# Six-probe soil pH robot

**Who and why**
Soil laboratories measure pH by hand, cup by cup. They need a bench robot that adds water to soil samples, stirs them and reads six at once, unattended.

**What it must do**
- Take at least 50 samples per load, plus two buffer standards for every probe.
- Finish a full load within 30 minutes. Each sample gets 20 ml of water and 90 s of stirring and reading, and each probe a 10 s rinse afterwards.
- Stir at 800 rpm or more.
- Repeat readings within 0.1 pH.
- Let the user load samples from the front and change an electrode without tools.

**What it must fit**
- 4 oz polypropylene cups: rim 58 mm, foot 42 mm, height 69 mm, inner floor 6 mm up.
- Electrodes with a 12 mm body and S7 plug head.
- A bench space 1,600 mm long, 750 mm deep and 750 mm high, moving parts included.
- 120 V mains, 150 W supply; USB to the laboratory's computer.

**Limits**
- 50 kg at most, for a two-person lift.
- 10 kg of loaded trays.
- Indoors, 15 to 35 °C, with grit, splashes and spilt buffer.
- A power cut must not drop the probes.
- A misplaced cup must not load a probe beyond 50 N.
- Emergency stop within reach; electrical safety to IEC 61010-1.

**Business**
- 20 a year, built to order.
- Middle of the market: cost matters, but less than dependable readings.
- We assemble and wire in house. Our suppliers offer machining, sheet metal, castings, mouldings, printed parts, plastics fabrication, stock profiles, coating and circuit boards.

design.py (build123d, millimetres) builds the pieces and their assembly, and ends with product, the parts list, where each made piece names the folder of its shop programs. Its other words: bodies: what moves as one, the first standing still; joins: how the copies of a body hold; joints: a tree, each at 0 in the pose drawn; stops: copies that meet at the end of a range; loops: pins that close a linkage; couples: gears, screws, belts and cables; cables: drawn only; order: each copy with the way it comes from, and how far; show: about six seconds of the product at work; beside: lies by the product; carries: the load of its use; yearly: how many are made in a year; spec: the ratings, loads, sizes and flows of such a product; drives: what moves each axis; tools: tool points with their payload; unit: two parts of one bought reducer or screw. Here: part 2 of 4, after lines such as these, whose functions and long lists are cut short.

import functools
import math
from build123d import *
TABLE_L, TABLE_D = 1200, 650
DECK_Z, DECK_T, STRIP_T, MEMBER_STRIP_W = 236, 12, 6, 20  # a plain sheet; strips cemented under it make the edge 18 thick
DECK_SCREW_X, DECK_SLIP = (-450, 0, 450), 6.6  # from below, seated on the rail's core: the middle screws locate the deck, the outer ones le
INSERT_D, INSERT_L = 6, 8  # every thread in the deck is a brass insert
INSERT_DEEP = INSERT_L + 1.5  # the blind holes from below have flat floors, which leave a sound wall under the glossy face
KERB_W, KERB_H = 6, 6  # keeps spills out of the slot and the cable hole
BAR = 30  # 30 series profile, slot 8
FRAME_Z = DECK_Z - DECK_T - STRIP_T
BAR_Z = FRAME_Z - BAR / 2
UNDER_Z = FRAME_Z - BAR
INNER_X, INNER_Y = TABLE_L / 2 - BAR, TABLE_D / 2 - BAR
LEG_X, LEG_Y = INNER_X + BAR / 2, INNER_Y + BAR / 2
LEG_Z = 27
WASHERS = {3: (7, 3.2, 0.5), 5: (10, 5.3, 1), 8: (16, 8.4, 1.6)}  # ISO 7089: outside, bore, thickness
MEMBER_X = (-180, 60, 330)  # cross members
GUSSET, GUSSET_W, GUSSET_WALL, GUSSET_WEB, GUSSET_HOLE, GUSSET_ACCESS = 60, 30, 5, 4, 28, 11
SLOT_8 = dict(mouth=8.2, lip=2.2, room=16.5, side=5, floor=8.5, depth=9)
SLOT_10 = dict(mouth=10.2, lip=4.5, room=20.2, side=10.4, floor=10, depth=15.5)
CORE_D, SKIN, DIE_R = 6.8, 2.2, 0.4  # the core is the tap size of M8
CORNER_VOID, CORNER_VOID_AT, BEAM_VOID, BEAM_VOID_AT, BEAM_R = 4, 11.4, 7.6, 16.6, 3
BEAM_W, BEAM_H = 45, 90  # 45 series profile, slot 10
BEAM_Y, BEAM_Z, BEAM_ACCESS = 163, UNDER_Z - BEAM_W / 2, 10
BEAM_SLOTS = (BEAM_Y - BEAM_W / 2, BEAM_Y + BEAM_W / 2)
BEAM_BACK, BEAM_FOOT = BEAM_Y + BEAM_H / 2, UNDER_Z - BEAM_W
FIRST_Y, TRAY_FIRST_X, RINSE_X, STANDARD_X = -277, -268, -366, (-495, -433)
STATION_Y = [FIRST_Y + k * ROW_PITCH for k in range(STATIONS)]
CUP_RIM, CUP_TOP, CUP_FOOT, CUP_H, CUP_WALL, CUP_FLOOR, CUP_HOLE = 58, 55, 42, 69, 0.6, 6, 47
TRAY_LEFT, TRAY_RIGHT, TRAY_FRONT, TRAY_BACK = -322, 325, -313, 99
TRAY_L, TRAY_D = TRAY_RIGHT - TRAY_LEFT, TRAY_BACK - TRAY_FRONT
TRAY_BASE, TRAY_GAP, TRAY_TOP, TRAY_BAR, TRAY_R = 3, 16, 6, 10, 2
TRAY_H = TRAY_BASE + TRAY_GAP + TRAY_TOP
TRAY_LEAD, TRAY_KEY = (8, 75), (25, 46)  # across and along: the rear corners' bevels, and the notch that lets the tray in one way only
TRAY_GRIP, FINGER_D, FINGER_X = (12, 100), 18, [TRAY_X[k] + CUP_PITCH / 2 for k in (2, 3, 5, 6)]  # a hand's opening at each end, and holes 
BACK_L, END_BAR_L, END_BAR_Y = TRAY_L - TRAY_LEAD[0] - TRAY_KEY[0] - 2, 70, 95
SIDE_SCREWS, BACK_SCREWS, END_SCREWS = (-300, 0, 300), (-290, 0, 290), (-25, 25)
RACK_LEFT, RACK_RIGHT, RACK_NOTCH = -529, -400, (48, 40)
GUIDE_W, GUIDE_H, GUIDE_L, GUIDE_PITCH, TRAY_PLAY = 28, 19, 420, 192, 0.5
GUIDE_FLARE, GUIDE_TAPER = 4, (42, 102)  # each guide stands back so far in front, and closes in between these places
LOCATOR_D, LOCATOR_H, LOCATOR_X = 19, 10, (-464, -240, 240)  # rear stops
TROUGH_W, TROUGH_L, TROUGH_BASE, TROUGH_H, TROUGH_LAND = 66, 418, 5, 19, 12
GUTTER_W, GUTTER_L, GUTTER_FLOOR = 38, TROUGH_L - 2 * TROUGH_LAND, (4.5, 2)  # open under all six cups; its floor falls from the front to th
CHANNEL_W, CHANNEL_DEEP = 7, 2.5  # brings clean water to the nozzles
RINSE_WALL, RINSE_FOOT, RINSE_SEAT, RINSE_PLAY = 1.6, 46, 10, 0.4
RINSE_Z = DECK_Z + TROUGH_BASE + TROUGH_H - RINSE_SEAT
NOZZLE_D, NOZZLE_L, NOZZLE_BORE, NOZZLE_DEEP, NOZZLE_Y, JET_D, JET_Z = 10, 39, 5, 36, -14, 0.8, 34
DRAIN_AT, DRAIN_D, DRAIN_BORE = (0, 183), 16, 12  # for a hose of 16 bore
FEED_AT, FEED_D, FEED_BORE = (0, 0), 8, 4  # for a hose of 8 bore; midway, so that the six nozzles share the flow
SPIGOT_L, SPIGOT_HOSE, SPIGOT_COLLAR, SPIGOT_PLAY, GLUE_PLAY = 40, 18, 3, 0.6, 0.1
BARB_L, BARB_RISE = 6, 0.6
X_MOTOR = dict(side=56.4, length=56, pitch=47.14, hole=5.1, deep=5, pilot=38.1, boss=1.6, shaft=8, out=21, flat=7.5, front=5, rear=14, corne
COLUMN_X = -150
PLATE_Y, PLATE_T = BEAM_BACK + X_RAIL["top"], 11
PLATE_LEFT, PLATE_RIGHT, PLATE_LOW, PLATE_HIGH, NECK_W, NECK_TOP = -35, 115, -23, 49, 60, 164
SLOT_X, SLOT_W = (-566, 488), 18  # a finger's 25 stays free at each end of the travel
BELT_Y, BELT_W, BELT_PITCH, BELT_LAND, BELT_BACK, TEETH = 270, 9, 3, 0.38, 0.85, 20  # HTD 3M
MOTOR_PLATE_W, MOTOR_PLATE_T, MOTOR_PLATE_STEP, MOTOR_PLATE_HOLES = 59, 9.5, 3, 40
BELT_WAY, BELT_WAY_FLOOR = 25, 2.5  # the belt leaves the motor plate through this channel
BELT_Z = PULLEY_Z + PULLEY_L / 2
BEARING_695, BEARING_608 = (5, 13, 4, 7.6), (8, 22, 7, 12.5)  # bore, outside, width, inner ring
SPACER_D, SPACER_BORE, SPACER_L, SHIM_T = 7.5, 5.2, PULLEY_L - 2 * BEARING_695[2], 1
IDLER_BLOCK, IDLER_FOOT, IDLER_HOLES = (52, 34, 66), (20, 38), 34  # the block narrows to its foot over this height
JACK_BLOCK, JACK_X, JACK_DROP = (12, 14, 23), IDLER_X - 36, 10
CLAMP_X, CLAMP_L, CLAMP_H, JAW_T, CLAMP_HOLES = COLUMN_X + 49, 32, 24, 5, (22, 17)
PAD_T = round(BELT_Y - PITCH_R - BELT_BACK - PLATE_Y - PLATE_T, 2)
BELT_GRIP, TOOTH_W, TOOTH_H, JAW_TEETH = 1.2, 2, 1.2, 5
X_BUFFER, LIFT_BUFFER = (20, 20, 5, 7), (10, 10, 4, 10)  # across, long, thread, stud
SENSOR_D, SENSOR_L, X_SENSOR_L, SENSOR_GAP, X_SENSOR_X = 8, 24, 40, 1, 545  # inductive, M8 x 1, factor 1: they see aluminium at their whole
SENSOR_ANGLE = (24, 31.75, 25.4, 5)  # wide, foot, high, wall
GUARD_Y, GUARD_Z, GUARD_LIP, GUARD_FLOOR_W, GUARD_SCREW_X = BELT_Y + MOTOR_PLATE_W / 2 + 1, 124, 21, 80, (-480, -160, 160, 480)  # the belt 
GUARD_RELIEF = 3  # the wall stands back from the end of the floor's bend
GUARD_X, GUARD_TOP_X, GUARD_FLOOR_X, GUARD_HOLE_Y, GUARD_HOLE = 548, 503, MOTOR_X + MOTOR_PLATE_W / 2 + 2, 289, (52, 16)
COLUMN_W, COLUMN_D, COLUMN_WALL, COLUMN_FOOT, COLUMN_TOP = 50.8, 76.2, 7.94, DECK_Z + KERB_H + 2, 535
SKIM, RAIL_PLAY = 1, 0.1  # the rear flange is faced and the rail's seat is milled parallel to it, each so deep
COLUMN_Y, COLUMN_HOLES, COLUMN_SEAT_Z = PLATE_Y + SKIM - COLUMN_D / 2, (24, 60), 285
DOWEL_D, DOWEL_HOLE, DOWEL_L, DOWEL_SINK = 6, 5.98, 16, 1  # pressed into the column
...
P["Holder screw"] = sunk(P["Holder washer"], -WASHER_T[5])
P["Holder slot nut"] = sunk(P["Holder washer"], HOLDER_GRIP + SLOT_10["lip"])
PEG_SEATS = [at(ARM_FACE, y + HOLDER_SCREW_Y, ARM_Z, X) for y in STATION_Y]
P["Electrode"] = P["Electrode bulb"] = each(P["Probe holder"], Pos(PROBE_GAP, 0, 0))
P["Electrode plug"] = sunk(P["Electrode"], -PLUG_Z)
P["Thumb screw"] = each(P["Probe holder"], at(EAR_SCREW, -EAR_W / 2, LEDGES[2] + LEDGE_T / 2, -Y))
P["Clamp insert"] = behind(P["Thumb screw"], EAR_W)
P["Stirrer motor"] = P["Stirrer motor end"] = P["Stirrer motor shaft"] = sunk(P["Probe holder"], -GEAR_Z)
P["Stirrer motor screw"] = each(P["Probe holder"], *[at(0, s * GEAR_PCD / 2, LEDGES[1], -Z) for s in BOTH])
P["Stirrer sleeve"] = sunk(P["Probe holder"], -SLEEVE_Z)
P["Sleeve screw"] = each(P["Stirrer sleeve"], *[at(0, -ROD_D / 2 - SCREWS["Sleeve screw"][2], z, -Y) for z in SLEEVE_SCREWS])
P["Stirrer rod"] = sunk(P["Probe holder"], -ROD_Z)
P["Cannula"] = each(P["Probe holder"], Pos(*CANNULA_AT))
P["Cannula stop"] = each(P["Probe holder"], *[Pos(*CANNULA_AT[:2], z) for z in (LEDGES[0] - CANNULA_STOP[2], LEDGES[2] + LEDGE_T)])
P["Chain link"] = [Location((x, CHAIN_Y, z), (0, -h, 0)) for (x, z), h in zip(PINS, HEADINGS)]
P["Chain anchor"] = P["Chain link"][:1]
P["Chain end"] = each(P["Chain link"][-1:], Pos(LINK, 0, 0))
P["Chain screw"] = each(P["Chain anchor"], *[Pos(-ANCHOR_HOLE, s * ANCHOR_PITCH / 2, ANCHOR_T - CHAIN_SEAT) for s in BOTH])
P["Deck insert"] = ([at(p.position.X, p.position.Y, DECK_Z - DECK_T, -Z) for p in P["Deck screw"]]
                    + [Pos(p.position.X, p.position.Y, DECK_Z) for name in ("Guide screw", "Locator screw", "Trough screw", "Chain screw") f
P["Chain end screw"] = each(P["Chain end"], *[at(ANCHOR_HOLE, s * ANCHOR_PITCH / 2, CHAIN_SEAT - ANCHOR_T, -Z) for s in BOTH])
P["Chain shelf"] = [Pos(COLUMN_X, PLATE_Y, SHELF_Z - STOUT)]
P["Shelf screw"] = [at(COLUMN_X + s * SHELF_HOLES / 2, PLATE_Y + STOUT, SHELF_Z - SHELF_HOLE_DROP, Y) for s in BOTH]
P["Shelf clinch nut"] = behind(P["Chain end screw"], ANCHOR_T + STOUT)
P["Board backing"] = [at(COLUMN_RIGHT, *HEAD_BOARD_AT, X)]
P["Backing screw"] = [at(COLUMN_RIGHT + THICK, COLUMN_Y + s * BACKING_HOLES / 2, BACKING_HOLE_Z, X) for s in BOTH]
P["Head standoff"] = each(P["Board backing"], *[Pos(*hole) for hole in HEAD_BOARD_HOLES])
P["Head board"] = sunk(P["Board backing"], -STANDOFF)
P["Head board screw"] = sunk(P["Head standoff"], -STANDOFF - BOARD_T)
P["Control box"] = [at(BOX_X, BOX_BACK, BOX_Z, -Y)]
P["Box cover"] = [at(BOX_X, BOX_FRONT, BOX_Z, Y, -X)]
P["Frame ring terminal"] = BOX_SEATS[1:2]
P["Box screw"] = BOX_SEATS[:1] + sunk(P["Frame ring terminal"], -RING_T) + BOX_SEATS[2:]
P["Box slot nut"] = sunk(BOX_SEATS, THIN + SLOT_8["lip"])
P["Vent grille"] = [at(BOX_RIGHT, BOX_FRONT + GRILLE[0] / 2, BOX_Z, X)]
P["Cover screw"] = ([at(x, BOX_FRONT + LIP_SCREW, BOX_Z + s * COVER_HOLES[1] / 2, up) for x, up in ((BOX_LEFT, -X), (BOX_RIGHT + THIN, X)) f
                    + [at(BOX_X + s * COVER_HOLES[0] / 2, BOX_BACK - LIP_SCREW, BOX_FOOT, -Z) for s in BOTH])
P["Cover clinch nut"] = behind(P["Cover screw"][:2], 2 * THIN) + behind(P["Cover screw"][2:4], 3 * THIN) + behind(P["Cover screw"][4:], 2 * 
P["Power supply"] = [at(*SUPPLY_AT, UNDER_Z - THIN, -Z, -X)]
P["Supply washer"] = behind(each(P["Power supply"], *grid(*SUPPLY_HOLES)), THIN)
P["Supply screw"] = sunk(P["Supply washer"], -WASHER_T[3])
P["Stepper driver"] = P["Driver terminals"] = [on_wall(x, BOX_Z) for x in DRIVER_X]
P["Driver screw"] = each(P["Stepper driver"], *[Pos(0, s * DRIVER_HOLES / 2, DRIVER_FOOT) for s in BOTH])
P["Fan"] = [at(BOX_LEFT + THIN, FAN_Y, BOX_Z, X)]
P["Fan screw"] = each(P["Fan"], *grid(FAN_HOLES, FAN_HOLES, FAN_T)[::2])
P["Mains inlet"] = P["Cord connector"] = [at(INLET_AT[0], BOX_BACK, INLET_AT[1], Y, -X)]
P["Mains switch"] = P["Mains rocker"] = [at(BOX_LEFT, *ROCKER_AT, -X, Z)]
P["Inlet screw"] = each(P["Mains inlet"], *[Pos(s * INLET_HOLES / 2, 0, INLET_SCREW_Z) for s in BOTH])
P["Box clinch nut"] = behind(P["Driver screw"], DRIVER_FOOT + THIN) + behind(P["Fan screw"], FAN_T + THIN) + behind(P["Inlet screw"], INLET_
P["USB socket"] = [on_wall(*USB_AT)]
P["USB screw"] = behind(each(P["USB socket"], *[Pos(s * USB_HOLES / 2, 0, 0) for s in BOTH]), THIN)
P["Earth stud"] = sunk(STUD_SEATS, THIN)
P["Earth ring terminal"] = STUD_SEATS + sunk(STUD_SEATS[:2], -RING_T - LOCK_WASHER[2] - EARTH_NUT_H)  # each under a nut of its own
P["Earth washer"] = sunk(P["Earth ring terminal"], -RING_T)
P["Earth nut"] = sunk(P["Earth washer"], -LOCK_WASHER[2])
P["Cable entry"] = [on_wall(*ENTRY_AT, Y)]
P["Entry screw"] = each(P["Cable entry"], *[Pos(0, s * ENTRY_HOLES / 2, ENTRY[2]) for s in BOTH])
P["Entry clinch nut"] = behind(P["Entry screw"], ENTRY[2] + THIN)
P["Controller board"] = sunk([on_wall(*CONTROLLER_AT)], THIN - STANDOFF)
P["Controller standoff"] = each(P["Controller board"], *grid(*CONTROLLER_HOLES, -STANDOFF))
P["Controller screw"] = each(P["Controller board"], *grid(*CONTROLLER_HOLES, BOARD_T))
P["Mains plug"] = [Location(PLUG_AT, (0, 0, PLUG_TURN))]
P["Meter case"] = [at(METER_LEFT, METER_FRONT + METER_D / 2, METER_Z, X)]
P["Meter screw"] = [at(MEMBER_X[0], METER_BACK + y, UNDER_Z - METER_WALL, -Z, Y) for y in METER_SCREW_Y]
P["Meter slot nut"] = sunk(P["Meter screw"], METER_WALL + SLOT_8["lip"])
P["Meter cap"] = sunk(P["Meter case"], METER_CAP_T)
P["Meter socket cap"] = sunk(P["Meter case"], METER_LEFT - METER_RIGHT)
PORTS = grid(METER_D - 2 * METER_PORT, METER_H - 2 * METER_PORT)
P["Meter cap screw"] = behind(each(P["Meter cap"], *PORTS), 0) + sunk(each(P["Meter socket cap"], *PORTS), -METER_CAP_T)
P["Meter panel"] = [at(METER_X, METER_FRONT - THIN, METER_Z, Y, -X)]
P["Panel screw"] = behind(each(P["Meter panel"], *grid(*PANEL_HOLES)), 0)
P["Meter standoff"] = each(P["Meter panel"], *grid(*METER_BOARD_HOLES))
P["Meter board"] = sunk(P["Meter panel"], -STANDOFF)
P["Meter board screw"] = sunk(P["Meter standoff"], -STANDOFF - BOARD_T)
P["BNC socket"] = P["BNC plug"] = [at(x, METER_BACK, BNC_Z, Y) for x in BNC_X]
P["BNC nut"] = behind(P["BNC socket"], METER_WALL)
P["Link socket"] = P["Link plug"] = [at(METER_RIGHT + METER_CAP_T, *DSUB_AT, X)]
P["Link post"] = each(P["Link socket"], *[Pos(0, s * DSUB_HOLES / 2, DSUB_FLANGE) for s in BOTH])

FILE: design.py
P["Link plug screw"] = each(P["Link plug"], *[Pos(0, s * DSUB_HOLES / 2, HOOD[2]) for s in BOTH])
P["Rinse pump"] = [at(MEMBER_X[2], PUMP_Y, UNDER_Z, -Z, -X)]
P["Pump screw"] = [at(MEMBER_X[2], PUMP_Y + s * PUMP_HOLES / 2, UNDER_Z - PUMP_FOOT[2], -Z, Y) for s in BOTH]
P["Pump slot nut"] = sunk(P["Pump screw"], PUMP_FOOT[2] + SLOT_8["lip"])
P["Dosing pump"] = [at(MEMBER_X[2], DOSER_Y, UNDER_Z, -Z, -X)]
P["Dosing pump screw"] = [at(MEMBER_X[2], DOSER_Y + s * DOSER_HOLES / 2, UNDER_Z - DOSER_FOOT[2], -Z, Y) for s in BOTH]
P["Dosing pump slot nut"] = sunk(P["Dosing pump screw"], DOSER_FOOT[2] + SLOT_8["lip"])
P["Stop bracket"] = [at(STOP_WALL_X, STOP_Y, (DECK_Z + UNDER_Z - STOUT) / 2, -X)]
P["Stop bracket screw"] = [at(-LEG_X, STOP_Y + s * STOP_BRACKET_HOLES / 2, UNDER_Z - STOUT, -Z, Y) for s in BOTH]
P["Stop slot nut"] = sunk(P["Stop bracket screw"], STOUT + SLOT_8["lip"])
P["Stop button"] = P["Stop button head"] = P["Stop contacts"] = [Pos(STOP_X, STOP_Y, DECK_Z)]
P["Stop button nut"] = sunk(P["Stop button"], STOUT - 2)
P["Cable saddle"] = [at(RISER_X, INNER_Y, BAR_Z, -Y), *[at(x, LEAD_Y, UNDER_Z, -Z, Y) for x in MEMBER_X[::2]],
                     at(RISER_X, BEAM_SLOTS[1], BEAM_FOOT, -Z), *[at(x, BEAM_SLOTS[0], BEAM_FOOT, -Z) for x in MOTOR_LEAD_X], at(ARM_X, LOOM_TIE_Y, ARM_Z + BEAM_H / 2, Z, Y)]
P["Saddle screw"] = sunk(P["Cable saddle"], -SADDLE_FLOOR)
P["Saddle slot nut"], P["Beam saddle slot nut"] = sunk(P["Cable saddle"][:3], SLOT_8["lip"]), sunk(P["Cable saddle"][3:], SLOT_10["lip"])

# The cables that leave the control box, with their diameters, and the grommet of each.
LEADS = {"X motor": 6, "lift motor": 6, "head": 7, "meter": 6, "X home": 3, "X limit": 3, "pump": 5, "dosing pump": 5, "stop": 7}
GROMMETS = {name: Pos(GROMMET_PITCH[0] * (k % 2 - 0.5), GROMMET_PITCH[1] * (k // 2 - 2), 0) for k, name in enumerate(LEADS)}


def seats(piece, name, pick=slice(None)):
    """Where the copies of that name stand, seen from the piece."""
    return [P[piece][0].inverse() * p for p in P[name][pick]]


def drill(places, d, depth):
    """Holes from each place, against its z; a negative depth opens the room in front of it."""
    with Locations(*places):
        Cylinder(d / 2, abs(depth), align=BELOW if depth > 0 else ON, mode=Mode.SUBTRACT)


def clear(piece, name, pick=slice(None)):
    """Clearance holes for those screws."""
    drill(seats(piece, name, pick), CLEAR[SCREWS[name][1]], SCREWS[name][2])


def tap(piece, name, pick=slice(None), spare=4):
    """Tapped holes for those screws, with room under their tips."""
    drill(seats(piece, name, pick), SCREWS[name][1], SCREWS[name][2] + spare)


def lead_in(piece, d, end):
    """Chamfers the lower (0) or upper (-1) mouth of the bore of that diameter."""
    chamfer(piece.edges().filter_by(GeomType.CIRCLE).filter_by(lambda e: abs(2 * e.radius - d) < 0.01).group_by(Axis.Z)[end], LEAD_IN)


def deburr(sheet, t, width):
    """Breaks a sheet's cut edges on both sides, all but the short ones at corners and bends; a width of 0 leaves them as cut."""
    cut = [face for face in sheet.faces() if 2 * face.area < t * face.outer_wire().length]
    edges = [edge for face in cut for edge in face.edges() if edge.length > 4 * t]
    if width:
        chamfer(edges, width)


def turned(*outline):
    """The half section of a round piece, as (radius, z)."""
    with BuildSketch(Plane.XZ) as section:
        with BuildLine():
            Polyline(*outline, close=True)
        make_face()
    return section.sketch


def outline(*points):
    with BuildSketch() as shape:
        with BuildLine():
            Polyline(*points, close=True)
        make_face()
    return shape.sketch


# ================================================================ profiles
def slot_points(size, mouth, lip, room, side, floor, depth, shut=False):
    """A T-slot in the +x face of a square of that size; shut: the same room under a closed skin."""
    face = size / 2
    half = [(face - lip, room / 2), (face - side, room / 2), (face - depth, floor / 2)]
    half = half if shut else [(face + 1, mouth / 2), (face - lip, mouth / 2), *half]
    return half + [(x, -y) for x, y in half[::-1]]


def spun(points, angle, shift=(0, 0)):
    c, s = math.cos(math.radians(angle)), math.sin(math.radians(angle))
    return [(shift[0] + x * c - y * s, shift[1] + x * s + y * c) for x, y in points]


def ease(section):
    """Rounds the sharp corners of an extruded section, as its die has them."""
    edges = section.edges()
    sharp = []
    for corner in section.vertices():
        ways = [e.tangent_at(0 if (e @ 0 - Vector(corner)).length < 1e-5 else 1) for e in edges if min((e @ t - Vector(corner)).length for t in (0, 1)) < 1e-5]
        if len(ways) == 2 and abs(ways[0].dot(ways[1])) < 0.6:
            sharp.append(corner)
    fillet(sharp, DIE_R)


@functools.cache
def bar_section():
    """30 x 30, slots below and on the inner side, the outer faces smooth."""
    with BuildSketch() as section:
        RectangleRounded(BAR, BAR, 1.5)
        for angle in (0, 90, 180, 270):
            add(outline(*spun(slot_points(BAR, **SLOT_8, shut=angle in (90, 180)), angle)), mode=Mode.SUBTRACT)
        Circle(CORE_D / 2, mode=Mode.SUBTRACT)
        with GridLocations(2 * CORNER_VOID_AT, 2 * CORNER_VOID_AT, 2, 2):
            Circle(CORNER_VOID / 2, mode=Mode.SUBTRACT)
        ease(section)
    return section.sketch


@functools.cache
def leg_section():
    """Quarter round, with a slot in each flat."""
    middle = (BAR / 2, BAR / 2)
    with BuildSketch() as section:
        Circle(BAR)
        Rectangle(BAR, BAR, align=Align.MIN, mode=Mode.INTERSECT)
        for angle in (180, 270):
            add(outline(*spun(slot_points(BAR, **SLOT_8), angle, middle)), mode=Mode.SUBTRACT)
        with Locations(middle):
            Circle(CORE_D / 2, mode=Mode.SUBTRACT)
        ease(section)
    return section.sketch


@functools.cache
def beam_section():
    """45 x 90 with six slots and two cores."""
    core, web = BEAM_W / 2 - SLOT_10["depth"], SKIN * math.sqrt(2)
    flank = SLOT_10["room"] / 2 + SKIN
    with BuildSketch() as section:
        RectangleRounded(BEAM_W, BEAM_H, BEAM_R)
        for s in BOTH:
            middle = (0, s * BEAM_W / 2)
            for angle in (0, 180, s * 90):
                add(outline(*spun(slot_points(BEAM_W, **SLOT_10), angle, middle)), mode=Mode.SUBTRACT)
            with Locations(middle):
                Circle(CORE_D / 2, mode=Mode.SUBTRACT)
        with GridLocations(2 * BEAM_VOID_AT, 2 * BEAM_VOID_AT + BEAM_W, 2, 2):
            Rectangle(BEAM_VOID, BEAM_VOID, mode=Mode.SUBTRACT)
        slant = BEAM_W / 2 - SLOT_10["side"] - SLOT_10["room"] / 2 - web
        quarter = [(BEAM_W / 2 - SKIN, BEAM_W / 2 - flank), (flank + slant, BEAM_W / 2 - flank), (core + slant, BEAM_W / 2 - core)]
        half = quarter + [(-x, y) for x, y in quarter[::-1]]
        add(outline(*half, *spun(half, 180)), mode=Mode.SUBTRACT)
        ease(section)
    return section.sketch


@functools.cache
def gusset_section():
    tip = GUSSET + GUSSET_WALL / 2 - GUSSET_WEB * math.sqrt(2) - GUSSET_WALL
    with BuildSketch() as section:
        add(outline((0, 0), (GUSSET, 0), (GUSSET, GUSSET_WALL / 2), (GUSSET_WALL / 2, GUSSET), (0, GUSSET)))
        add(outline((GUSSET_WALL, GUSSET_WALL), (tip, GUSSET_WALL), (GUSSET_WALL, tip)), mode=Mode.SUBTRACT)
        fillet(section.vertices(), 1)
    return section.sketch


@functools.cache
def meter_section():
    """A case with four screw ports and a hanging flange."""
    with BuildSketch() as section:
        RectangleRounded(METER_D, METER_H, 2)
        with Locations((METER_D / 2 - 4, METER_H / 2)):
            Rectangle(METER_FLANGE + 4, METER_WALL, align=(Align.MIN, Align.MAX))
        with BuildSketch(mode=Mode.SUBTRACT):
            Rectangle(METER_D - 2 * METER_WALL, METER_H - 2 * METER_WALL)
            with Locations(*PORTS):
                RectangleRounded(7, 7, 1.5, mode=Mode.SUBTRACT)
        with Locations(*PORTS):
            Circle(1.25, mode=Mode.SUBTRACT)
        ease(section)
    return section.sketch


# ================================================================ table
def make_long_rail():
    with BuildPart() as rail:
        extrude(bar_section(), 2 * INNER_X)
        for x in DECK_SCREW_X:
            drill([at(0, BAR / 2, INNER_X + x, Y)], DECK_SLIP if x else CLEAR[5], BAR)
            drill([at(0, -BAR / 2, INNER_X + x, -Y)], BEAM_ACCESS, SLOT_8["side"])  # lets the head into the slot
    return rail.part


def beam_screw_holes(places):
    drill(places, CLEAR[5], CORE_TOP)
    drill(sunk(places, -4), BEAM_ACCESS, -SLOT_8["depth"])


def make_end_rail():
    with BuildPart() as rail:
        extrude(bar_section(), 2 * INNER_Y)
        beam_screw_holes([at(0, CORE_TOP - BAR / 2, INNER_Y + s * y, Y) for s in BOTH for y in BEAM_SLOTS])  # alike from both ends
    return rail.part


def make_cross_member():
    with BuildPart() as member:
        extrude(bar_section(), INNER_Y + BEAM_BACK)
        beam_screw_holes(seats("Cross member", "Beam screw", slice(4, 6)))
    return member.part


def make_leg():
    with BuildPart() as leg:
        extrude(leg_section(), FRAME_Z - LEG_Z)
        drill([at(BAR / 2, BAR / 2, 0, -Z)], 8, 24)
    return leg.part


def make_gusset():
    with BuildPart() as gusset:
        extrude(gusset_section(), GUSSET_W / 2, both=True)
        drill(GUSSET_SEATS, CLEAR[5], GUSSET_WALL)
        drill(sunk(GUSSET_SEATS, -8), GUSSET_ACCESS, -GUSSET)
    return gusset.part


def make_x_beam():
    with BuildPart() as beam:
        extrude(beam_section(), TABLE_L)
        chamfer(beam.faces().filter_by(Plane.XY).edges(), DEBURR)
    return beam.part


def deck_openings(rim=0):
    """The carriage's slot and the cables' hole, larger by that rim, the hole by five times as much at its front."""
    with BuildSketch() as openings:
        with Locations((sum(SLOT_X) / 2, PLATE_Y + PLATE_T / 2)):
            SlotOverall(SLOT_X[1] - SLOT_X[0] + SLOT_W / 2 + 2 * rim, SLOT_W + 2 * rim)
        with Locations((CABLE_HOLE_AT[0], CABLE_HOLE_AT[1] - 2 * rim)):
            RectangleRounded(CABLE_HOLE[0] + 2 * rim, CABLE_HOLE[1] + 6 * rim, 8 + rim)
    return openings.sketch


def make_deck():
    with BuildPart() as deck:
        with BuildSketch():
            RectangleRounded(TABLE_L, TABLE_D, BAR)
            add(deck_openings(), mode=Mode.SUBTRACT)
        extrude(amount=DECK_T)
        below = len(P["Deck screw"])
        drill(seats("Deck", "Deck insert", slice(below)), INSERT_D, INSERT_DEEP)
        drill(seats("Deck", "Deck insert", slice(below, None)), INSERT_D, DECK_T)
        for name, d in (("Drain spigot", DRAIN_D), ("Feed spigot", FEED_D)):  # close round their collars, to take the hoses' pull
            drill(seats("Deck", name), d + 2 * SPIGOT_COLLAR + SPIGOT_PLAY, -SPIGOT_L)
    return deck.part


def make_long_strip():
    with BuildPart() as strip:
        with BuildSketch():
            with Locations((0, -LEG_Y)):
                RectangleRounded(TABLE_L, TABLE_D, BAR)
            Rectangle(TABLE_L, BAR, mode=Mode.INTERSECT)
            with Locations(*[(x, 0) for x in DECK_SCREW_X]):
                Circle(CLEAR[5] / 2, mode=Mode.SUBTRACT)
        extrude(amount=STRIP_T)
    return strip.part


def plain_strip(wide, long):
    with BuildPart() as strip:
        Box(wide, long, STRIP_T, align=ON)
    return strip.part


def make_end_strip():
    return plain_strip(BAR, 2 * INNER_Y)


def make_member_strip():
    return plain_strip(MEMBER_STRIP_W, INNER_Y + BEAM_BACK - 2)


def make_kerb():
    with BuildPart() as kerb:
        with BuildSketch() as plan:
            add(deck_openings(KERB_W))
            back = PLATE_Y + (PLATE_T + SLOT_W) / 2 + KERB_W
            fillet([v for v in plan.vertices() if abs(v.Y - back) < 0.01 and abs(v.X - CABLE_HOLE_AT[0]) < CABLE_HOLE[0]], 5)
            add(deck_openings(), mode=Mode.SUBTRACT)
        extrude(amount=KERB_H)
    return kerb.part


# ================================================================ what stands on the deck
def tray_plan():
    """Bevels lead it between the guides. Turned round, it has no notch for the fourth locator, and stays 44 out."""
    w, d, (bevel, lead), (notch, deep) = TRAY_L / 2, TRAY_D / 2, TRAY_LEAD, TRAY_KEY
    with BuildSketch() as plan:
        add(outline((-w, -d), (w, -d), (w, d - lead), (w - bevel, d), (notch - w, d), (notch - w, d - deep), (bevel - w, d - deep), (-w, d - lead)))
        fillet([v for v in plan.vertices() if (Vector(v) - Vector(notch - w, d - deep)).length < 0.01], 7)
        fillet([v for v in plan.vertices() if abs(abs(v.Y) - d) < 0.01 or abs(v.X - bevel + w) < 0.01], TRAY_R)
    return plan.sketch


def make_tray_base():
    with BuildPart() as base:
        with BuildSketch():
            add(tray_plan())
            with GridLocations(TRAY_L, 1, 2, 1):
                RectangleRounded(2 * TRAY_GRIP[0], TRAY_GRIP[1], 8, mode=Mode.SUBTRACT)
        extrude(amount=TRAY_BASE)
        with Locations(*seats("Tray base", "Tray screw")):
            CounterSinkHole(CLEAR[3] / 2, HEADS[SUNK][3][0] / 2, TRAY_BASE, 90)
    return base.part


def make_tray_top():
    with BuildPart() as top:
        extrude(tray_plan(), TRAY_TOP)
        drill(seats("Tray top", "Sample cup"), CUP_HOLE, -CUP_H)
        drill([Pos(x - (TRAY_LEFT + TRAY_RIGHT) / 2, TRAY_BAR + (FINGER_D - TRAY_D) / 2 - 1, 0) for x in FINGER_X], FINGER_D, -TRAY_TOP)
        tap("Tray top", "Tray screw")
    return top.part


def tray_bar(length, screws):
    with BuildPart() as bar:
        with BuildSketch():
            RectangleRounded(length, TRAY_BAR, TRAY_R)
            with Locations(*[(x, 0) for x in screws]):
                Circle(CLEAR[3] / 2, mode=Mode.SUBTRACT)
        extrude(amount=TRAY_GAP)
    return bar.part


def make_tray_side():
    return tray_bar(TRAY_L, SIDE_SCREWS)


def make_tray_back():
    return tray_bar(BACK_L, BACK_SCREWS)


def make_tray_end():
    return tray_bar(END_BAR_L, END_SCREWS)


def rack_notch():
    """The first cup's corner is open, for a finger."""
    with BuildSketch() as notch:
        RectangleRounded(2 * RACK_NOTCH[0], 2 * RACK_NOTCH[1], 8)
    return notch.sketch


def make_standards_rack():
    with BuildPart() as rack:
        with BuildSketch():
            RectangleRounded(RACK_RIGHT - RACK_LEFT, TRAY_D, TRAY_R, align=Align.MIN)
        extrude(amount=TRAY_H)
        drill(seats("Standards rack", "Standard cup"), CUP_HOLE, -CUP_H)
        extrude(Pos(0, 0, TRAY_BASE) * rack_notch(), TRAY_H, mode=Mode.SUBTRACT)
    return rack.part


def guide_plan(plain, guiding, length, corner):
    """A strip along y between two edges; the guiding one stands back in front, so that the tray finds its way and can't wedge there."""
    front, end = guiding + math.copysign(GUIDE_FLARE, plain - guiding), length / 2
    with BuildSketch() as plan:
        add(outline((plain, -end), (front, -end), (front, GUIDE_TAPER[0]), (guiding, GUIDE_TAPER[1]), (guiding, end), (plain, end)))
        fillet([v for v in plan.vertices() if abs(abs(v.Y) - end) < 0.01], corner)
        fillet([v for v in plan.vertices() if abs(v.Y) < end / 2], 100)
    return plan.sketch


def make_guide_bar():
    with BuildPart() as bar:
        extrude(guide_plan(GUIDE_W / 2, -GUIDE_W / 2, GUIDE_L, 4), GUIDE_H, Z)
        drill(seats("Guide bar", "Guide screw", slice(3)), 6.6, GUIDE_H + 1)
    return bar.part


def sleeve(d, bore, length, edge=0.3):
    with BuildPart() as ring:
        Cylinder(d / 2, length, align=ON)
        if edge:
            chamfer(ring.edges().filter_by(GeomType.CIRCLE), edge)
        Cylinder(bore / 2, length, align=ON, mode=Mode.SUBTRACT)
    return ring.part


def make_locator():
    return sleeve(LOCATOR_D, CLEAR[5], LOCATOR_H, 1)


def make_trough_base():
    """Its right edge guides the tray."""
    with BuildPart() as base:
        extrude(guide_plan(-TROUGH_W / 2, TRAY_LEFT - TRAY_PLAY - RINSE_X, TROUGH_L, 3), TROUGH_BASE, Z)
        with BuildSketch(Plane.XY.offset(TROUGH_BASE)):
            with Locations((0, NOZZLE_Y)):
                SlotCenterToCenter(STATION_Y[-1] - FIRST_Y, CHANNEL_W, rotation=90)
            with Locations(FEED_AT):
                Circle(FEED_D / 2 + 2)
        extrude(amount=-CHANNEL_DEEP, mode=Mode.SUBTRACT)
        drill(seats("Trough base", "Drain spigot"), DRAIN_D, -TROUGH_BASE)
        drill(seats("Trough base", "Feed spigot"), FEED_D, -TROUGH_BASE)
        clear("Trough base", "Trough screw")
    return base.part

def gutter_plan():
    with BuildSketch() as plan:
        RectangleRounded(GUTTER_W, GUTTER_L, 8)
    return plan.sketch


def make_trough():
    with BuildPart() as trough:
        with BuildSketch():
            RectangleRounded(TROUGH_W, TROUGH_L, 3)
        extrude(amount=TROUGH_H)
        with BuildPart(mode=Mode.SUBTRACT):
            extrude(gutter_plan(), TROUGH_H)
            split(bisect_by=Plane((0, 0, sum(GUTTER_FLOOR) / 2), z_dir=(0, GUTTER_FLOOR[0] - GUTTER_FLOOR[1], GUTTER_L)), keep=Keep.TOP)
        drill(seats("Trough", "Rinse cup"), RINSE_FOOT + RINSE_PLAY, -RINSE_SEAT)
        drill(seats("Trough", "Rinse nozzle"), NOZZLE_D + GLUE_PLAY, -TROUGH_H)
        drill(seats("Trough", "Drain spigot"), DRAIN_BORE, TROUGH_H)
        clear("Trough", "Trough screw")
    return trough.part


RINSE_H = DECK_Z + TRAY_BASE + CUP_H - RINSE_Z
RINSE_OUTSIDE = [(RINSE_FOOT / 2 - LEAD_IN, 0), (RINSE_FOOT / 2, LEAD_IN), (RINSE_FOOT / 2, RINSE_SEAT), (CUP_RIM / 2, RINSE_H - 2), (CUP_RIM / 2, RINSE_H)]
RINSE_INSIDE = [(CUP_RIM / 2 - RINSE_WALL, RINSE_H), (RINSE_FOOT / 2 - RINSE_WALL, RINSE_SEAT), (RINSE_FOOT / 2 - RINSE_WALL, 0)]


def make_rinse_cup():
    """It has no floor: it catches the spray, and the soil runs out into the gutter. It lifts out of its seat."""
    with BuildPart() as cup:
        revolve(turned(*RINSE_OUTSIDE, *RINSE_INSIDE), Axis.Z)
    return cup.part


JETS = [Vector(s * PROBE_GAP / 2, -NOZZLE_Y).normalized() for s in BOTH]


def make_rinse_nozzle():
    """One jet for the paddle and one for the electrode. They stand high above the drain, so no soil gets back into the channel."""
    with BuildPart() as nozzle:
        Cylinder(NOZZLE_D / 2, NOZZLE_L, align=ON)
        chamfer(nozzle.edges().sort_by(Axis.Z)[-1], 1)
        drill([Pos()], NOZZLE_BORE, -NOZZLE_DEEP)
        drill([at(0, 0, JET_Z, way, Z) for way in JETS], JET_D, -NOZZLE_D)
    return nozzle.part


def spigot_outline(d, seat):
    """Glued end, a collar that is glued under the base and passes through the deck, and the hose's end with its barb."""
    r, tail, barb = d / 2, SPIGOT_L - SPIGOT_HOSE, SPIGOT_L - BARB_L
    return [(r - GLUE_PLAY / 2, 0), (r - GLUE_PLAY / 2, seat), (r + SPIGOT_COLLAR, seat), (r + SPIGOT_COLLAR, tail), (r, tail), (r, barb), (r + BARB_RISE, barb), (r + BARB_RISE, barb + 0.5), (r - 0.3, SPIGOT_L)]


def spigot(d, bore, seat):
    with BuildPart() as tube:
        revolve(turned((bore / 2, 0), *spigot_outline(d, seat), (bore / 2, SPIGOT_L)), Axis.Z)
    return tube.part


def make_drain_spigot():
    return spigot(DRAIN_D, DRAIN_BORE, TROUGH_BASE)


def make_feed_spigot():
    return spigot(FEED_D, FEED_BORE, TROUGH_BASE - CHANNEL_DEEP)


# ================================================================ X travel
def make_motor_plate():
    front, back = BEAM_SLOTS[0] - 11 - BELT_Y, MOTOR_PLATE_W / 2
    with BuildPart() as plate:
        with BuildSketch():
            with Locations((0, (front + back) / 2)):
                RectangleRounded(MOTOR_PLATE_W, back - front, 5)
            Circle((X_MOTOR["pilot"] + PILOT_PLAY) / 2, mode=Mode.SUBTRACT)
        extrude(amount=MOTOR_PLATE_T)
        with Locations((0, BEAM_BACK + 2 - BELT_Y, MOTOR_PLATE_T)):  # the carriage passes over this step
            Box(MOTOR_PLATE_W, -front, MOTOR_PLATE_STEP, align=(Align.CENTER, Align.MIN, Align.MAX), mode=Mode.SUBTRACT)
        with Locations((0, 0, BELT_WAY_FLOOR)):
            Box(MOTOR_PLATE_W, BELT_WAY, MOTOR_PLATE_T, align=(Align.MIN, Align.CENTER, Align.MIN), mode=Mode.SUBTRACT)
        lead_in(plate, X_MOTOR["pilot"] + PILOT_PLAY, 0)
        clear("Motor plate", "Motor plate screw")
        tap("Motor plate", "X motor screw")
    return plate.part


def make_carriage_plate():
    (left, right), low = (CLAMP_X - COLUMN_X + s * CLAMP_L / 2 for s in BOTH), BELT_Z - CLAMP_H / 2 - BEAM_Z  # the belt clamp's tab
    hole, slot = seats("Carriage plate", "Column dowel")
    with BuildPart() as plate:
        with BuildSketch() as face:
            add(outline((PLATE_LEFT, PLATE_LOW), (left, PLATE_LOW), (left, low), (right, low), (right, PLATE_LOW), (PLATE_RIGHT, PLATE_LOW), (PLATE_RIGHT, PLATE_HIGH),
                        (NECK_W / 2, PLATE_HIGH), (NECK_W / 2, NECK_TOP), (-NECK_W / 2, NECK_TOP), (-NECK_W / 2, PLATE_HIGH + 10), (PLATE_LEFT, PLATE_HIGH)))
            fillet([v for v in face.vertices() if abs(v.X - NECK_W / 2) < 1 and v.Y < NECK_TOP - 1], 7)
            fillet([v for v in face.vertices() if v.Y in (PLATE_LOW, NECK_TOP)], 5.5)
            fillet([v for v in face.vertices() if abs(v.Y - low) < 0.01], 2)
            with Locations((slot.position.X, slot.position.Y)):
                SlotOverall(*DOWEL_SLOT, rotation=90, mode=Mode.SUBTRACT)
        extrude(amount=PLATE_T)
        clear("Carriage plate", "Carriage screw")
        clear("Carriage plate", "Column screw")
        drill([hole], DOWEL_SLIP, -2 * DOWEL_L)
        tap("Carriage plate", "Belt clamp screw")
    return plate.part


def make_belt_pad():
    with BuildPart() as pad:
        with BuildSketch():
            RectangleRounded(CLAMP_L, CLAMP_H, 2)
        extrude(amount=PAD_T)
        clear("Belt pad", "Belt clamp screw")
    return pad.part


def make_belt_jaw():
    """Its grooves take five teeth of each end of the belt."""
    with BuildPart() as jaw:
        with BuildSketch():
            RectangleRounded(CLAMP_L, CLAMP_H, 2)
        extrude(amount=JAW_T)
        with Locations((0, 0, JAW_T)):
            Box(CLAMP_L, BELT_W + 1, BELT_GRIP, align=BELOW, mode=Mode.SUBTRACT)
        with BuildSketch(Plane.XY.offset(JAW_T - BELT_GRIP)):
            with GridLocations(BELT_PITCH, 1, 2 * JAW_TEETH, 1):
                SlotOverall(BELT_W + 1, TOOTH_W, rotation=90)
        extrude(amount=-TOOTH_H, mode=Mode.SUBTRACT)
        clear("Belt jaw", "Belt clamp screw")
    return jaw.part


def make_idler_spacer():
    return sleeve(SPACER_D, SPACER_BORE, SPACER_L, 0.2)


def make_idler_block():
    wide, deep, high = IDLER_BLOCK
    half = [(IDLER_FOOT[0] / 2, 0), (wide / 2, IDLER_FOOT[1]), (wide / 2, high - 2), (wide / 2 - 2, high)]
    with BuildPart() as block:
        with BuildSketch(Plane.XZ.offset(BELT_Y - INNER_Y)):
            add(outline(*half, *[(-x, z) for x, z in half[::-1]]))
        extrude(amount=deep)
        clear("Idler block", "Idler block screw")
        tap("Idler block", "Idler axle screw")
    return block.part


def make_jack_block():
    with BuildPart() as block:
        Box(*JACK_BLOCK)
        chamfer(block.edges().filter_by(Axis.Y), 1)
        clear("Jack block", "Jack block screw")
        tap("Jack block", "Jack screw")
    return block.part


def make_sensor_bracket():
    wide, foot, high, wall = SENSOR_ANGLE
    with BuildPart() as bracket:
        extrude(outline((0, 0), (foot, 0), (foot, wall), (wall, wall), (wall, high), (0, high)), wide / 2, both=True)
        clear("Sensor bracket", "Sensor bracket screw", slice(1))
        drill(seats("Sensor bracket", "X home switch"), SENSOR_D, -X_SENSOR_L)
    return bracket.part


def make_belt_guard(edge=DEBURR_LIGHT):
    """A wall behind the belt and both pulleys, cut back at the gussets, and a floor under the belt and the idler pulley; it hangs on the rear rail."""
    top, low, slant = -2 * LIGHT, GUARD_Z - UNDER_Z + 2 * LIGHT, GUARD_X - GUARD_TOP_X
    half = [(GUARD_X, top - 3 - slant), (GUARD_TOP_X, top - 3), (GUARD_TOP_X, top)]
    foot = [(GUARD_X, low + GUARD_RELIEF), (-GUARD_FLOOR_X, low + GUARD_RELIEF), (-GUARD_FLOOR_X, low), (-GUARD_X, low)]
    with BuildPart() as guard:
        extrude(outline(*half, *[(-x, y) for x, y in half[::-1]], *foot[::-1]), LIGHT)
        add(flange((0, top, 0), Y, 2 * GUARD_TOP_X, GUARD_LIP, LIGHT))
        add(flange((-(GUARD_X + GUARD_FLOOR_X) / 2, low, LIGHT), -Y, GUARD_X - GUARD_FLOOR_X, GUARD_FLOOR_W, LIGHT, up=-Z))
        with BuildSketch(Plane(P["Belt guard"][0].inverse() * Pos(RISER_X, GUARD_HOLE_Y, GUARD_Z))):  # for the cables; its edge strip is left out
            RectangleRounded(*GUARD_HOLE, 5)
        extrude(amount=LIGHT, mode=Mode.SUBTRACT)
        deburr(guard, LIGHT, edge)
        drill(seats("Belt guard", "Guard screw"), CLEAR[5], LIGHT)
    return guard.part


# ================================================================ column and lift
def make_column():
    """A channel with the screw inside; a cover shuts its left side."""
    with BuildPart() as column:
        with BuildSketch():
            with Locations((-SKIM / 2, 0)):
                Rectangle(COLUMN_D - SKIM, COLUMN_W, align=(Align.CENTER, Align.MIN))
            with Locations((0, COLUMN_WALL)):
                Rectangle(COLUMN_D - 2 * COLUMN_WALL, COLUMN_W, align=(Align.CENTER, Align.MIN), mode=Mode.SUBTRACT)
            with Locations((-COLUMN_D / 2, COLUMN_W / 2)):
                Rectangle(2 * SKIM, LIFT_RAIL["w"] + RAIL_PLAY, mode=Mode.SUBTRACT)
        extrude(amount=COLUMN_TOP - COLUMN_FOOT)
        for name in ("Column screw", "Lift rail screw", "Top plate screw", "Shelf screw", "Backing screw", "Shield screw", "Column cover screw"):
            tap("Column", name)
        drill(sunk(seats("Column", "Column dowel"), COLUMN_WALL), DOWEL_HOLE, -DOWEL_L)
        clear("Column", "Housing screw")
        clear("Column", "Stop block screw")
        drill(seats("Column", "Lift home switch") + seats("Column", "Lift limit switch"), SENSOR_D, -SENSOR_L)
    return column.part


def make_column_cover(edge=DEBURR):
    """The carrier's neck runs in the notch, which is too narrow for a finger."""
    low, high = (z - COLUMN_FOOT for z in COVER_NOTCH_Z)
    with BuildPart() as cover:
        with BuildSketch():
            with Locations((-SKIM / 2, 0)):
                RectangleRounded(COLUMN_D - SKIM, COLUMN_TOP - COLUMN_FOOT, 2, align=(Align.CENTER, Align.MIN))
            with Locations((CARRIER_NECK[1] + 1, low)):
                RectangleRounded(COLUMN_D, high - low, 3, align=(Align.MAX, Align.MIN), mode=Mode.SUBTRACT)
        extrude(amount=THIN)
        deburr(cover, THIN, edge)
        clear("Column cover", "Column cover screw")
    return cover.part


def make_top_plate():
    with BuildPart() as plate:
        with BuildSketch():
            with Locations((0, -SKIM / 2)):
                RectangleRounded(COLUMN_W, COLUMN_D - SKIM, 1)
            with Locations((SCREW_X - COLUMN_X, 0)):
                Circle((LIFT_MOTOR["pilot"] + PILOT_PLAY) / 2, mode=Mode.SUBTRACT)
        extrude(amount=TOP_T)
        lead_in(plate, LIFT_MOTOR["pilot"] + PILOT_PLAY, -1)
        clear("Top plate", "Top plate screw")
        clear("Top plate", "Lift motor screw")
    return plate.part


def make_bearing_housing():
    with BuildPart() as housing:
        with BuildSketch():
            with Locations((COLUMN_INSIDE - SCREW_X - HOUSING_L / 2, 0)):
                RectangleRounded(HOUSING_L, HOUSING_W, 2)
            Circle(HOUSING_BORE / 2, mode=Mode.SUBTRACT)
        extrude(amount=HOUSING_T)
        drill([Pos(0, 0, HOUSING_T)], BEARING_608[1], HOUSING_TOP - JOURNAL_Z)
        lead_in(housing, BEARING_608[1], -1)
        tap("Bearing housing", "Retainer screw", spare=3)
        tap("Bearing housing", "Housing screw")
        drill(seats("Bearing housing", "Lift buffer", slice(1)), LIFT_BUFFER[2], HOUSING_T)
    return housing.part


def make_bearing_retainer():
    with BuildPart() as retainer:
        with BuildSketch():
            RectangleRounded(*RETAINER, 4)
            Circle(HOUSING_BORE / 2, mode=Mode.SUBTRACT)
        extrude(amount=RETAINER_T)
        clear("Bearing retainer", "Retainer screw")
    return retainer.part


def make_screw_collar():
    return sleeve(COLLAR_D, COLLAR_BORE, COLLAR_L, 0.2)


def make_nut_carrier():
    """It lies on the nut's flange with play all round, so that screw and rail can't bind each other."""
    (left, right), (near, neck), (lug, far) = [x - SCREW_X for x in CARRIER_LEG], CARRIER_NECK, CARRIER_LUG
    front, end = SLIDE_BACK - COLUMN_Y, CARRIER_END - SCREW_X
    with BuildPart() as carrier:
        with BuildSketch() as plan:
            add(outline((left, front), (right, front), (right, near), (end, near), (end, far), (lug, far), (lug, neck), (left, neck)))
            fillet([v for v in plan.vertices() if v.Y > front + 1], 3.5)
            Circle(NUT_D / 2 + NUT_FLOAT, mode=Mode.SUBTRACT)
        extrude(amount=CARRIER_T)
        lead_in(carrier, NUT_D + 2 * NUT_FLOAT, 0)
        drill(seats("Nut carrier", "Nut guide"), NUT_GUIDE[2], CARRIER_T)
        tap("Nut carrier", "Carrier screw")
    return carrier.part


def make_stop_block():
    with BuildPart() as block:
        Box(*STOP_BLOCK)
        chamfer(block.edges().filter_by(Axis.Z), 1)
        tap("Stop block", "Stop block screw")
        drill(seats("Stop block", "Buffer lock nut"), LIFT_BUFFER[2], STOP_BLOCK[2])
    return block.part


def make_slide():
    with BuildPart() as slide:
        with BuildSketch():
            RectangleRounded(SLIDE_RIGHT - SLIDE_LEFT, BEAM_H, BEAM_R, align=(Align.MIN, Align.CENTER))
        extrude(amount=SLIDE_T + SLIDE_STEP)
        with Locations((0, 0, SLIDE_T)):
            Box(2 * BEAM_W, BEAM_H, SLIDE_STEP, align=ON, mode=Mode.SUBTRACT)
        for name, room in (("Slide screw", 6.5), ("Carrier screw", 9.5)):
            clear("Slide", name)
            drill(seats("Slide", name), room, -SLIDE_T)
        clear("Slide", "Arm screw")
    return slide.part


def make_shield():
    with BuildPart() as shield:
        with BuildSketch():
            RectangleRounded(SHIELD_L, SHIELD_Z[1] - SHIELD_Z[0], 2)
        extrude(amount=THIN)
        clear("Shield", "Shield screw")
    return shield.part


def flange(origin, out, length, height, t, grow=0, up=Z):
    """A right-angle bend, inside radius t, from the underside's point origin toward out and then up, and the leg that stands on it.
    The leg is longer by grow at each end, to close a box's corners."""
    plane = Plane(origin, x_dir=out, z_dir=out.cross(up))
    with BuildPart() as bent:
        with BuildSketch(plane):
            with Locations((0, 2 * t)):
                Circle(2 * t)
                Circle(t, mode=Mode.SUBTRACT)
            Rectangle(2 * t, 2 * t, align=Align.MIN, mode=Mode.INTERSECT)
            with Locations((t, 2 * t)):
                Rectangle(t, height - 2 * t, align=Align.MIN)
        extrude(amount=length / 2, both=True)
        if grow:
            with BuildSketch(plane):
                with Locations((t, 3 * t)):
                    Rectangle(t, height - 3 * t, align=Align.MIN)
            extrude(amount=length / 2 + grow, both=True)
    return bent.part

def make_chain_shelf():
    half, right = COLUMN_W / 2, SHELF_RIGHT - COLUMN_X
    near, far = (CHAIN_Y + s * (LINK_W / 2 + 2) - PLATE_Y for s in BOTH)
    with BuildPart() as shelf:
        with BuildSketch() as plan:
            add(outline((-half, 2 * STOUT), (half, 2 * STOUT), (half, near - 12), (half + 12, near), (right, near), (right, far), (half, far), (-half, near)))
            fillet([v for v in plan.vertices() if v.Y > near - 1], 4)
        extrude(amount=STOUT)
        add(flange((0, 2 * STOUT, STOUT), -Y, COLUMN_W, SHELF_DROP, STOUT, up=-Z))
        clear("Chain shelf", "Shelf screw")
        drill(seats("Chain shelf", "Shelf clinch nut"), CLINCH[5][0], STOUT)
    return shelf.part


def make_board_backing():
    with BuildPart() as backing:
        with BuildSketch():
            with Locations((sum(BACKING_Y) / 2 - HEAD_BOARD_AT[0], sum(BACKING_Z) / 2 - HEAD_BOARD_AT[1])):
                RectangleRounded(BACKING_Y[1] - BACKING_Y[0], BACKING_Z[1] - BACKING_Z[0], 4)
        extrude(amount=THICK)
        clear("Board backing", "Backing screw")
        drill(seats("Board backing", "Head standoff"), CLINCH[3][0], -THICK)
    return backing.part


# ================================================================ arm and stations
def make_arm():
    with BuildPart() as arm:
        extrude(beam_section(), ARM_L)
        tap("Arm", "Arm screw", spare=6)
        tap("Arm", "Arm cap screw", spare=12)
        drill([P["Arm"][0].inverse() * seat for seat in PEG_SEATS], PEG_HOLE, 2 * SKIN)
    return arm.part


def make_arm_cap():
    with BuildPart() as cap:
        with BuildSketch():
            RectangleRounded(BEAM_W, BEAM_H, BEAM_R)
        extrude(amount=CAP_T)
        clear("Arm cap", "Arm cap screw")
    return cap.part


def make_probe_holder():
    """Three ledges on a post: the lowest steadies the electrode, the middle one carries it and the motor, the top one clamps the electrode."""
    seat = P["Probe holder"][0].inverse() * at(ARM_FACE, FIRST_Y, TIP_Z, X)
    low, high = LEDGES[0], LEDGES[2] + LEDGE_T
    with BuildPart() as holder:
        with Locations(seat * Pos(sum(POST_Y) / 2, (low + high) / 2, 0)):
            Box(POST_Y[1] - POST_Y[0], high, POST_T, align=ON)
        with Locations((0, 0, low)):
            Box(100, 100, high - low, align=ON, mode=Mode.INTERSECT)
        for level in LEDGES:
            with BuildSketch(Plane.XY.offset(level)):
                Rectangle(2 * MOTOR_EYE, 2 * MOTOR_EYE, align=(Align.MAX, Align.CENTER))
                add(outline((0, -MOTOR_EYE), (PROBE_GAP, -PROBE_EYE), (PROBE_GAP, PROBE_EYE), (0, MOTOR_EYE)))
                with Locations((PROBE_GAP, 0)):
                    Circle(PROBE_EYE)
                    if level == LEDGES[2]:
                        RectangleRounded(EAR_END - PROBE_GAP, EAR_W, 1, align=(Align.MIN, Align.CENTER))
            extrude(amount=LEDGE_T)
        split(bisect_by=Plane(seat), keep=Keep.TOP)
        with Locations(P["Probe holder"][0].inverse() * PEG_SEATS[0]):
            Cylinder(PEG_D / 2, PEG_L, align=BELOW)
        chamfer(holder.edges().filter_by(GeomType.CIRCLE).sort_by(Axis.X)[0], LEAD_IN)
        drill([Pos(0, 0, GEAR_Z)], GEAR_D + 0.5, -PROBE_L)
        drill([Pos(0, 0, GEAR_Z)], GEAR_PILOT + 0.3, LEDGE_T)
        drill([Pos(0, 0, low)], ROD_HOLE, -LEDGE_T)
        drill([Pos(PROBE_GAP, 0, GEAR_Z)], PROBE_CAP + 0.1, -PROBE_L)
        drill([Pos(PROBE_GAP, 0, GEAR_Z)], PROBE_D + 0.5, GEAR_Z)
        drill([Pos(*CANNULA_AT)], CANNULA_D + 0.3, -CANNULA_L)
        with Locations((PROBE_GAP, 0, LEDGES[2])):
            Box(EAR_END, SLIT, LEDGE_T, align=(Align.MIN, Align.CENTER, Align.MIN), mode=Mode.SUBTRACT)
        drill(seats("Probe holder", "Thumb screw", slice(1)), CLEAR[3], EAR_W)
        drill(seats("Probe holder", "Clamp insert", slice(1)), 4, 5)
        clear("Probe holder", "Stirrer motor screw", slice(2))
        drill(seats("Probe holder", "Stirrer motor screw", slice(2)), 5.2, -LEDGES[1])  # the key's way through the lowest ledge
        clear("Probe holder", "Holder screw", slice(2))
        drill(seats("Probe holder", "Holder washer", slice(2)), WASHERS[5][0] + 1, -POST_T)
    return holder.part


def make_stirrer_sleeve():
    with BuildPart() as joint:
        add(sleeve(SLEEVE_D, ROD_D + SLEEVE_PLAY, SLEEVE_L))
        drill([Pos(0, 0, SLEEVE_L)], GEAR_SHAFT + SLEEVE_PLAY, SLEEVE_SOCKET)
        drill([Pos(0, 0, SLEEVE_L)], GEAR_SHAFT - 0.2, SLEEVE_SOCKET + 0.5)  # room under the reamer
        drill([at(0, SLEEVE_D / 2, z, Y) for z in SLEEVE_SCREWS], 3, SLEEVE_D)
    return joint.part


def make_stirrer_rod():
    """The paddle's end is knurled; drawn plain"""
    with BuildPart() as rod:
        Cylinder(ROD_D / 2, ROD_L, align=ON)
        chamfer(rod.edges().filter_by(GeomType.CIRCLE), 0.3)
    return rod.part


def make_paddle():
    with BuildPart() as paddle:
        with BuildSketch() as plan:
            SlotOverall(PADDLE_W, PADDLE_T, rotation=90)
            Circle(PADDLE_HUB / 2)
            fillet([v for v in plan.vertices() if abs(math.hypot(v.X, v.Y) - PADDLE_HUB / 2) < 0.01 and abs(v.Y) > 1], 2.5)
        extrude(amount=PADDLE_H)
        drill([Pos(0, 0, PADDLE_H)], ROD_D - 0.1, PADDLE_H - ROD_Z)
    return paddle.part


# ================================================================ boxes
def slots(place, count, pitch, length, width):
    """A row of vent slots through the sheet at that place."""
    with BuildSketch(Plane(place)) as row:
        with GridLocations(1, pitch, 1, count):
            SlotOverall(length, width)
    return row.sketch


def make_control_box(edge=DEBURR):
    """Rear wall, top and both sides; a lip below takes the cover."""
    w, h, close = BOX_L / 2 - 2 * THIN, BOX_H / 2 - 2 * THIN, THIN - SEAM
    with BuildPart() as box:
        with BuildSketch():
            with Locations((0, THIN / 2)):
                Rectangle(2 * w, 2 * h - THIN)
        extrude(amount=THIN)
        add(flange((0, h, 0), Y, 2 * w - 2 * THIN, BOX_D - THIN - SEAM, THIN, close + THIN))
        add(flange((0, THIN - h, 0), -Y, 2 * w - 2 * THIN, LIP, THIN))
        for s in BOTH:
            add(flange((s * w, THIN / 2, 0), s * X, 2 * h - 3 * THIN, BOX_D, THIN, 3 * THIN))
        extrude(slots(seats("Control box", "Fan")[0], 6, 7, 44, 4), -THIN, mode=Mode.SUBTRACT)
        deburr(box, THIN, edge)
        for name in ("Box screw", "Supply screw", "USB screw"):
            clear("Control box", name)
        clear("Control box", "Cover screw", slice(4))
        drill(seats("Control box", "Cover clinch nut", slice(4, 6)) + seats("Control box", "Entry clinch nut"), CLINCH[4][0], THIN)
        drill(seats("Control box", "Box clinch nut"), CLINCH[3][0], THIN)
        drill(seats("Control box", "Controller standoff"), CLINCH[3][0], -THIN)
        drill(seats("Control box", "Earth stud", slice(2)), 4, -THIN)
        vent = P["Control box"][0].inverse() * at(BOX_RIGHT, VENT_Y, BOX_Z, X)
        for place, size in ((seats("Control box", "Mains inlet")[0], INLET_CUT), (seats("Control box", "Cable entry")[0], ENTRY_CUT), (seats("Control box", "USB socket")[0], USB_CUT), (vent, VENT)):
            with BuildSketch(Plane(place)):
                RectangleRounded(*size, 1.5)
            extrude(amount=-THIN, mode=Mode.SUBTRACT)
        with Locations(*seats("Control box", "Mains switch")):
            Box(*ROCKER_CUT, THIN, align=BELOW, mode=Mode.SUBTRACT)
    return box.part


def make_box_cover(edge=DEBURR):
    """Front and floor in one, with a lip at each side; a third lip hooks over the box's top and keeps that seam shut."""
    w, h = BOX_L / 2 - 3 * THIN, BOX_H / 2
    hook_root = h + HOOK_PLAY - THIN
    with BuildPart() as cover:
        with BuildSketch():
            with Locations((0, THIN - COVER_PLAY / 2)):
                Rectangle(2 * w, 2 * h - 2 * THIN - COVER_PLAY)
            with Locations((0, hook_root / 2)):
                Rectangle(HOOK_L, hook_root)
        extrude(amount=THIN)
        add(flange((0, hook_root, 0), Y, HOOK_L, HOOK_REACH, THIN))
        add(flange((0, 2 * THIN - h, 0), -Y, 2 * w - 2 * THIN, BOX_D - THIN, THIN, 3 * THIN - SEAM))
        for s in BOTH:
            add(flange((s * w, THIN, 0), s * X, 2 * h - 6 * THIN, LIP, THIN))
        extrude(slots(at(BOX_X - DRIVER_X[1] + 21, -h, BOX_D - 45, Y, Z), 10, 8, 40, 4), THIN, mode=Mode.SUBTRACT)  # air for the drivers
        deburr(cover, THIN, edge)
        drill(seats("Box cover", "Cover clinch nut", slice(4)), CLINCH[4][0], THIN)
        clear("Box cover", "Cover screw", slice(4, 6))
        drill(seats("Box cover", "Earth stud", slice(2, 3)), 4, -THIN)
    return cover.part


def make_vent_grille():
    with BuildPart() as grille:
        with BuildSketch():
            RectangleRounded(*GRILLE, 2)
        extrude(amount=THIN)
        extrude(slots(Pos(VENT_Y - BOX_FRONT - GRILLE[0] / 2, 0, 0), 14, 6, VENT[0], 3.5), THIN, mode=Mode.SUBTRACT)
        clear("Vent grille", "Cover screw", slice(2, 4))
    return grille.part


def make_meter_case():
    with BuildPart() as case:
        extrude(meter_section(), METER_RIGHT - METER_LEFT)
        with BuildSketch(Plane(seats("Meter case", "Meter panel")[0])):
            RectangleRounded(*WINDOW, 4)
        extrude(amount=THIN + METER_WALL, mode=Mode.SUBTRACT)
        tap("Meter case", "Meter cap screw")
        drill(seats("Meter case", "Panel screw"), 3, THIN + METER_WALL)
        clear("Meter case", "Meter screw")
        drill(seats("Meter case", "BNC socket"), BNC_HOLE, METER_WALL)
    return case.part


def meter_cap(socket):
    with BuildPart() as cap:
        with BuildSketch():
            RectangleRounded(METER_D + 2 * METER_CAP_RIM, METER_H + 2 * METER_CAP_RIM, 4)
            with Locations(*PORTS):
                Circle(CLEAR[3] / 2, mode=Mode.SUBTRACT)
            if socket:
                with Locations((0, DSUB_AT[1] - METER_Z)):
                    RectangleRounded(*DSUB_CUT, 2.6, mode=Mode.SUBTRACT)
        extrude(amount=METER_CAP_T)
        if socket:
            drill(seats("Meter socket cap", "Link post"), 3, DSUB_FLANGE + METER_CAP_T)
    return cap.part


def make_meter_cap():
    return meter_cap(False)


def make_meter_socket_cap():
    return meter_cap(True)


def make_meter_panel():
    with BuildPart() as panel:
        with BuildSketch():
            RectangleRounded(*PANEL, 2)
        extrude(amount=THIN)
        clear("Meter panel", "Panel screw")
        drill(seats("Meter panel", "Meter standoff"), CLINCH[3][0], -THIN)
    return panel.part


def make_stop_bracket():
    """From under the end rail up to the deck's level; its shelf is the button's yellow ground."""
    (wide, shelf, foot), half = STOP_BRACKET, (DECK_Z - UNDER_Z - 3 * STOUT) / 2
    with BuildPart() as bracket:
        Box(wide, 2 * half, STOUT, align=ON)
        add(flange((0, -half, 0), -Y, wide, shelf, STOUT))
        add(flange((0, half, STOUT), Y, wide, foot, STOUT, up=-Z))
        fillet(bracket.edges().filter_by(Axis.Y).group_by(Axis.Z)[-1], 12)
        clear("Stop bracket", "Stop bracket screw")
        drill(seats("Stop bracket", "Stop button"), 22.3, STOUT)  # IEC 60947 22 mm panel hole
    return bracket.part
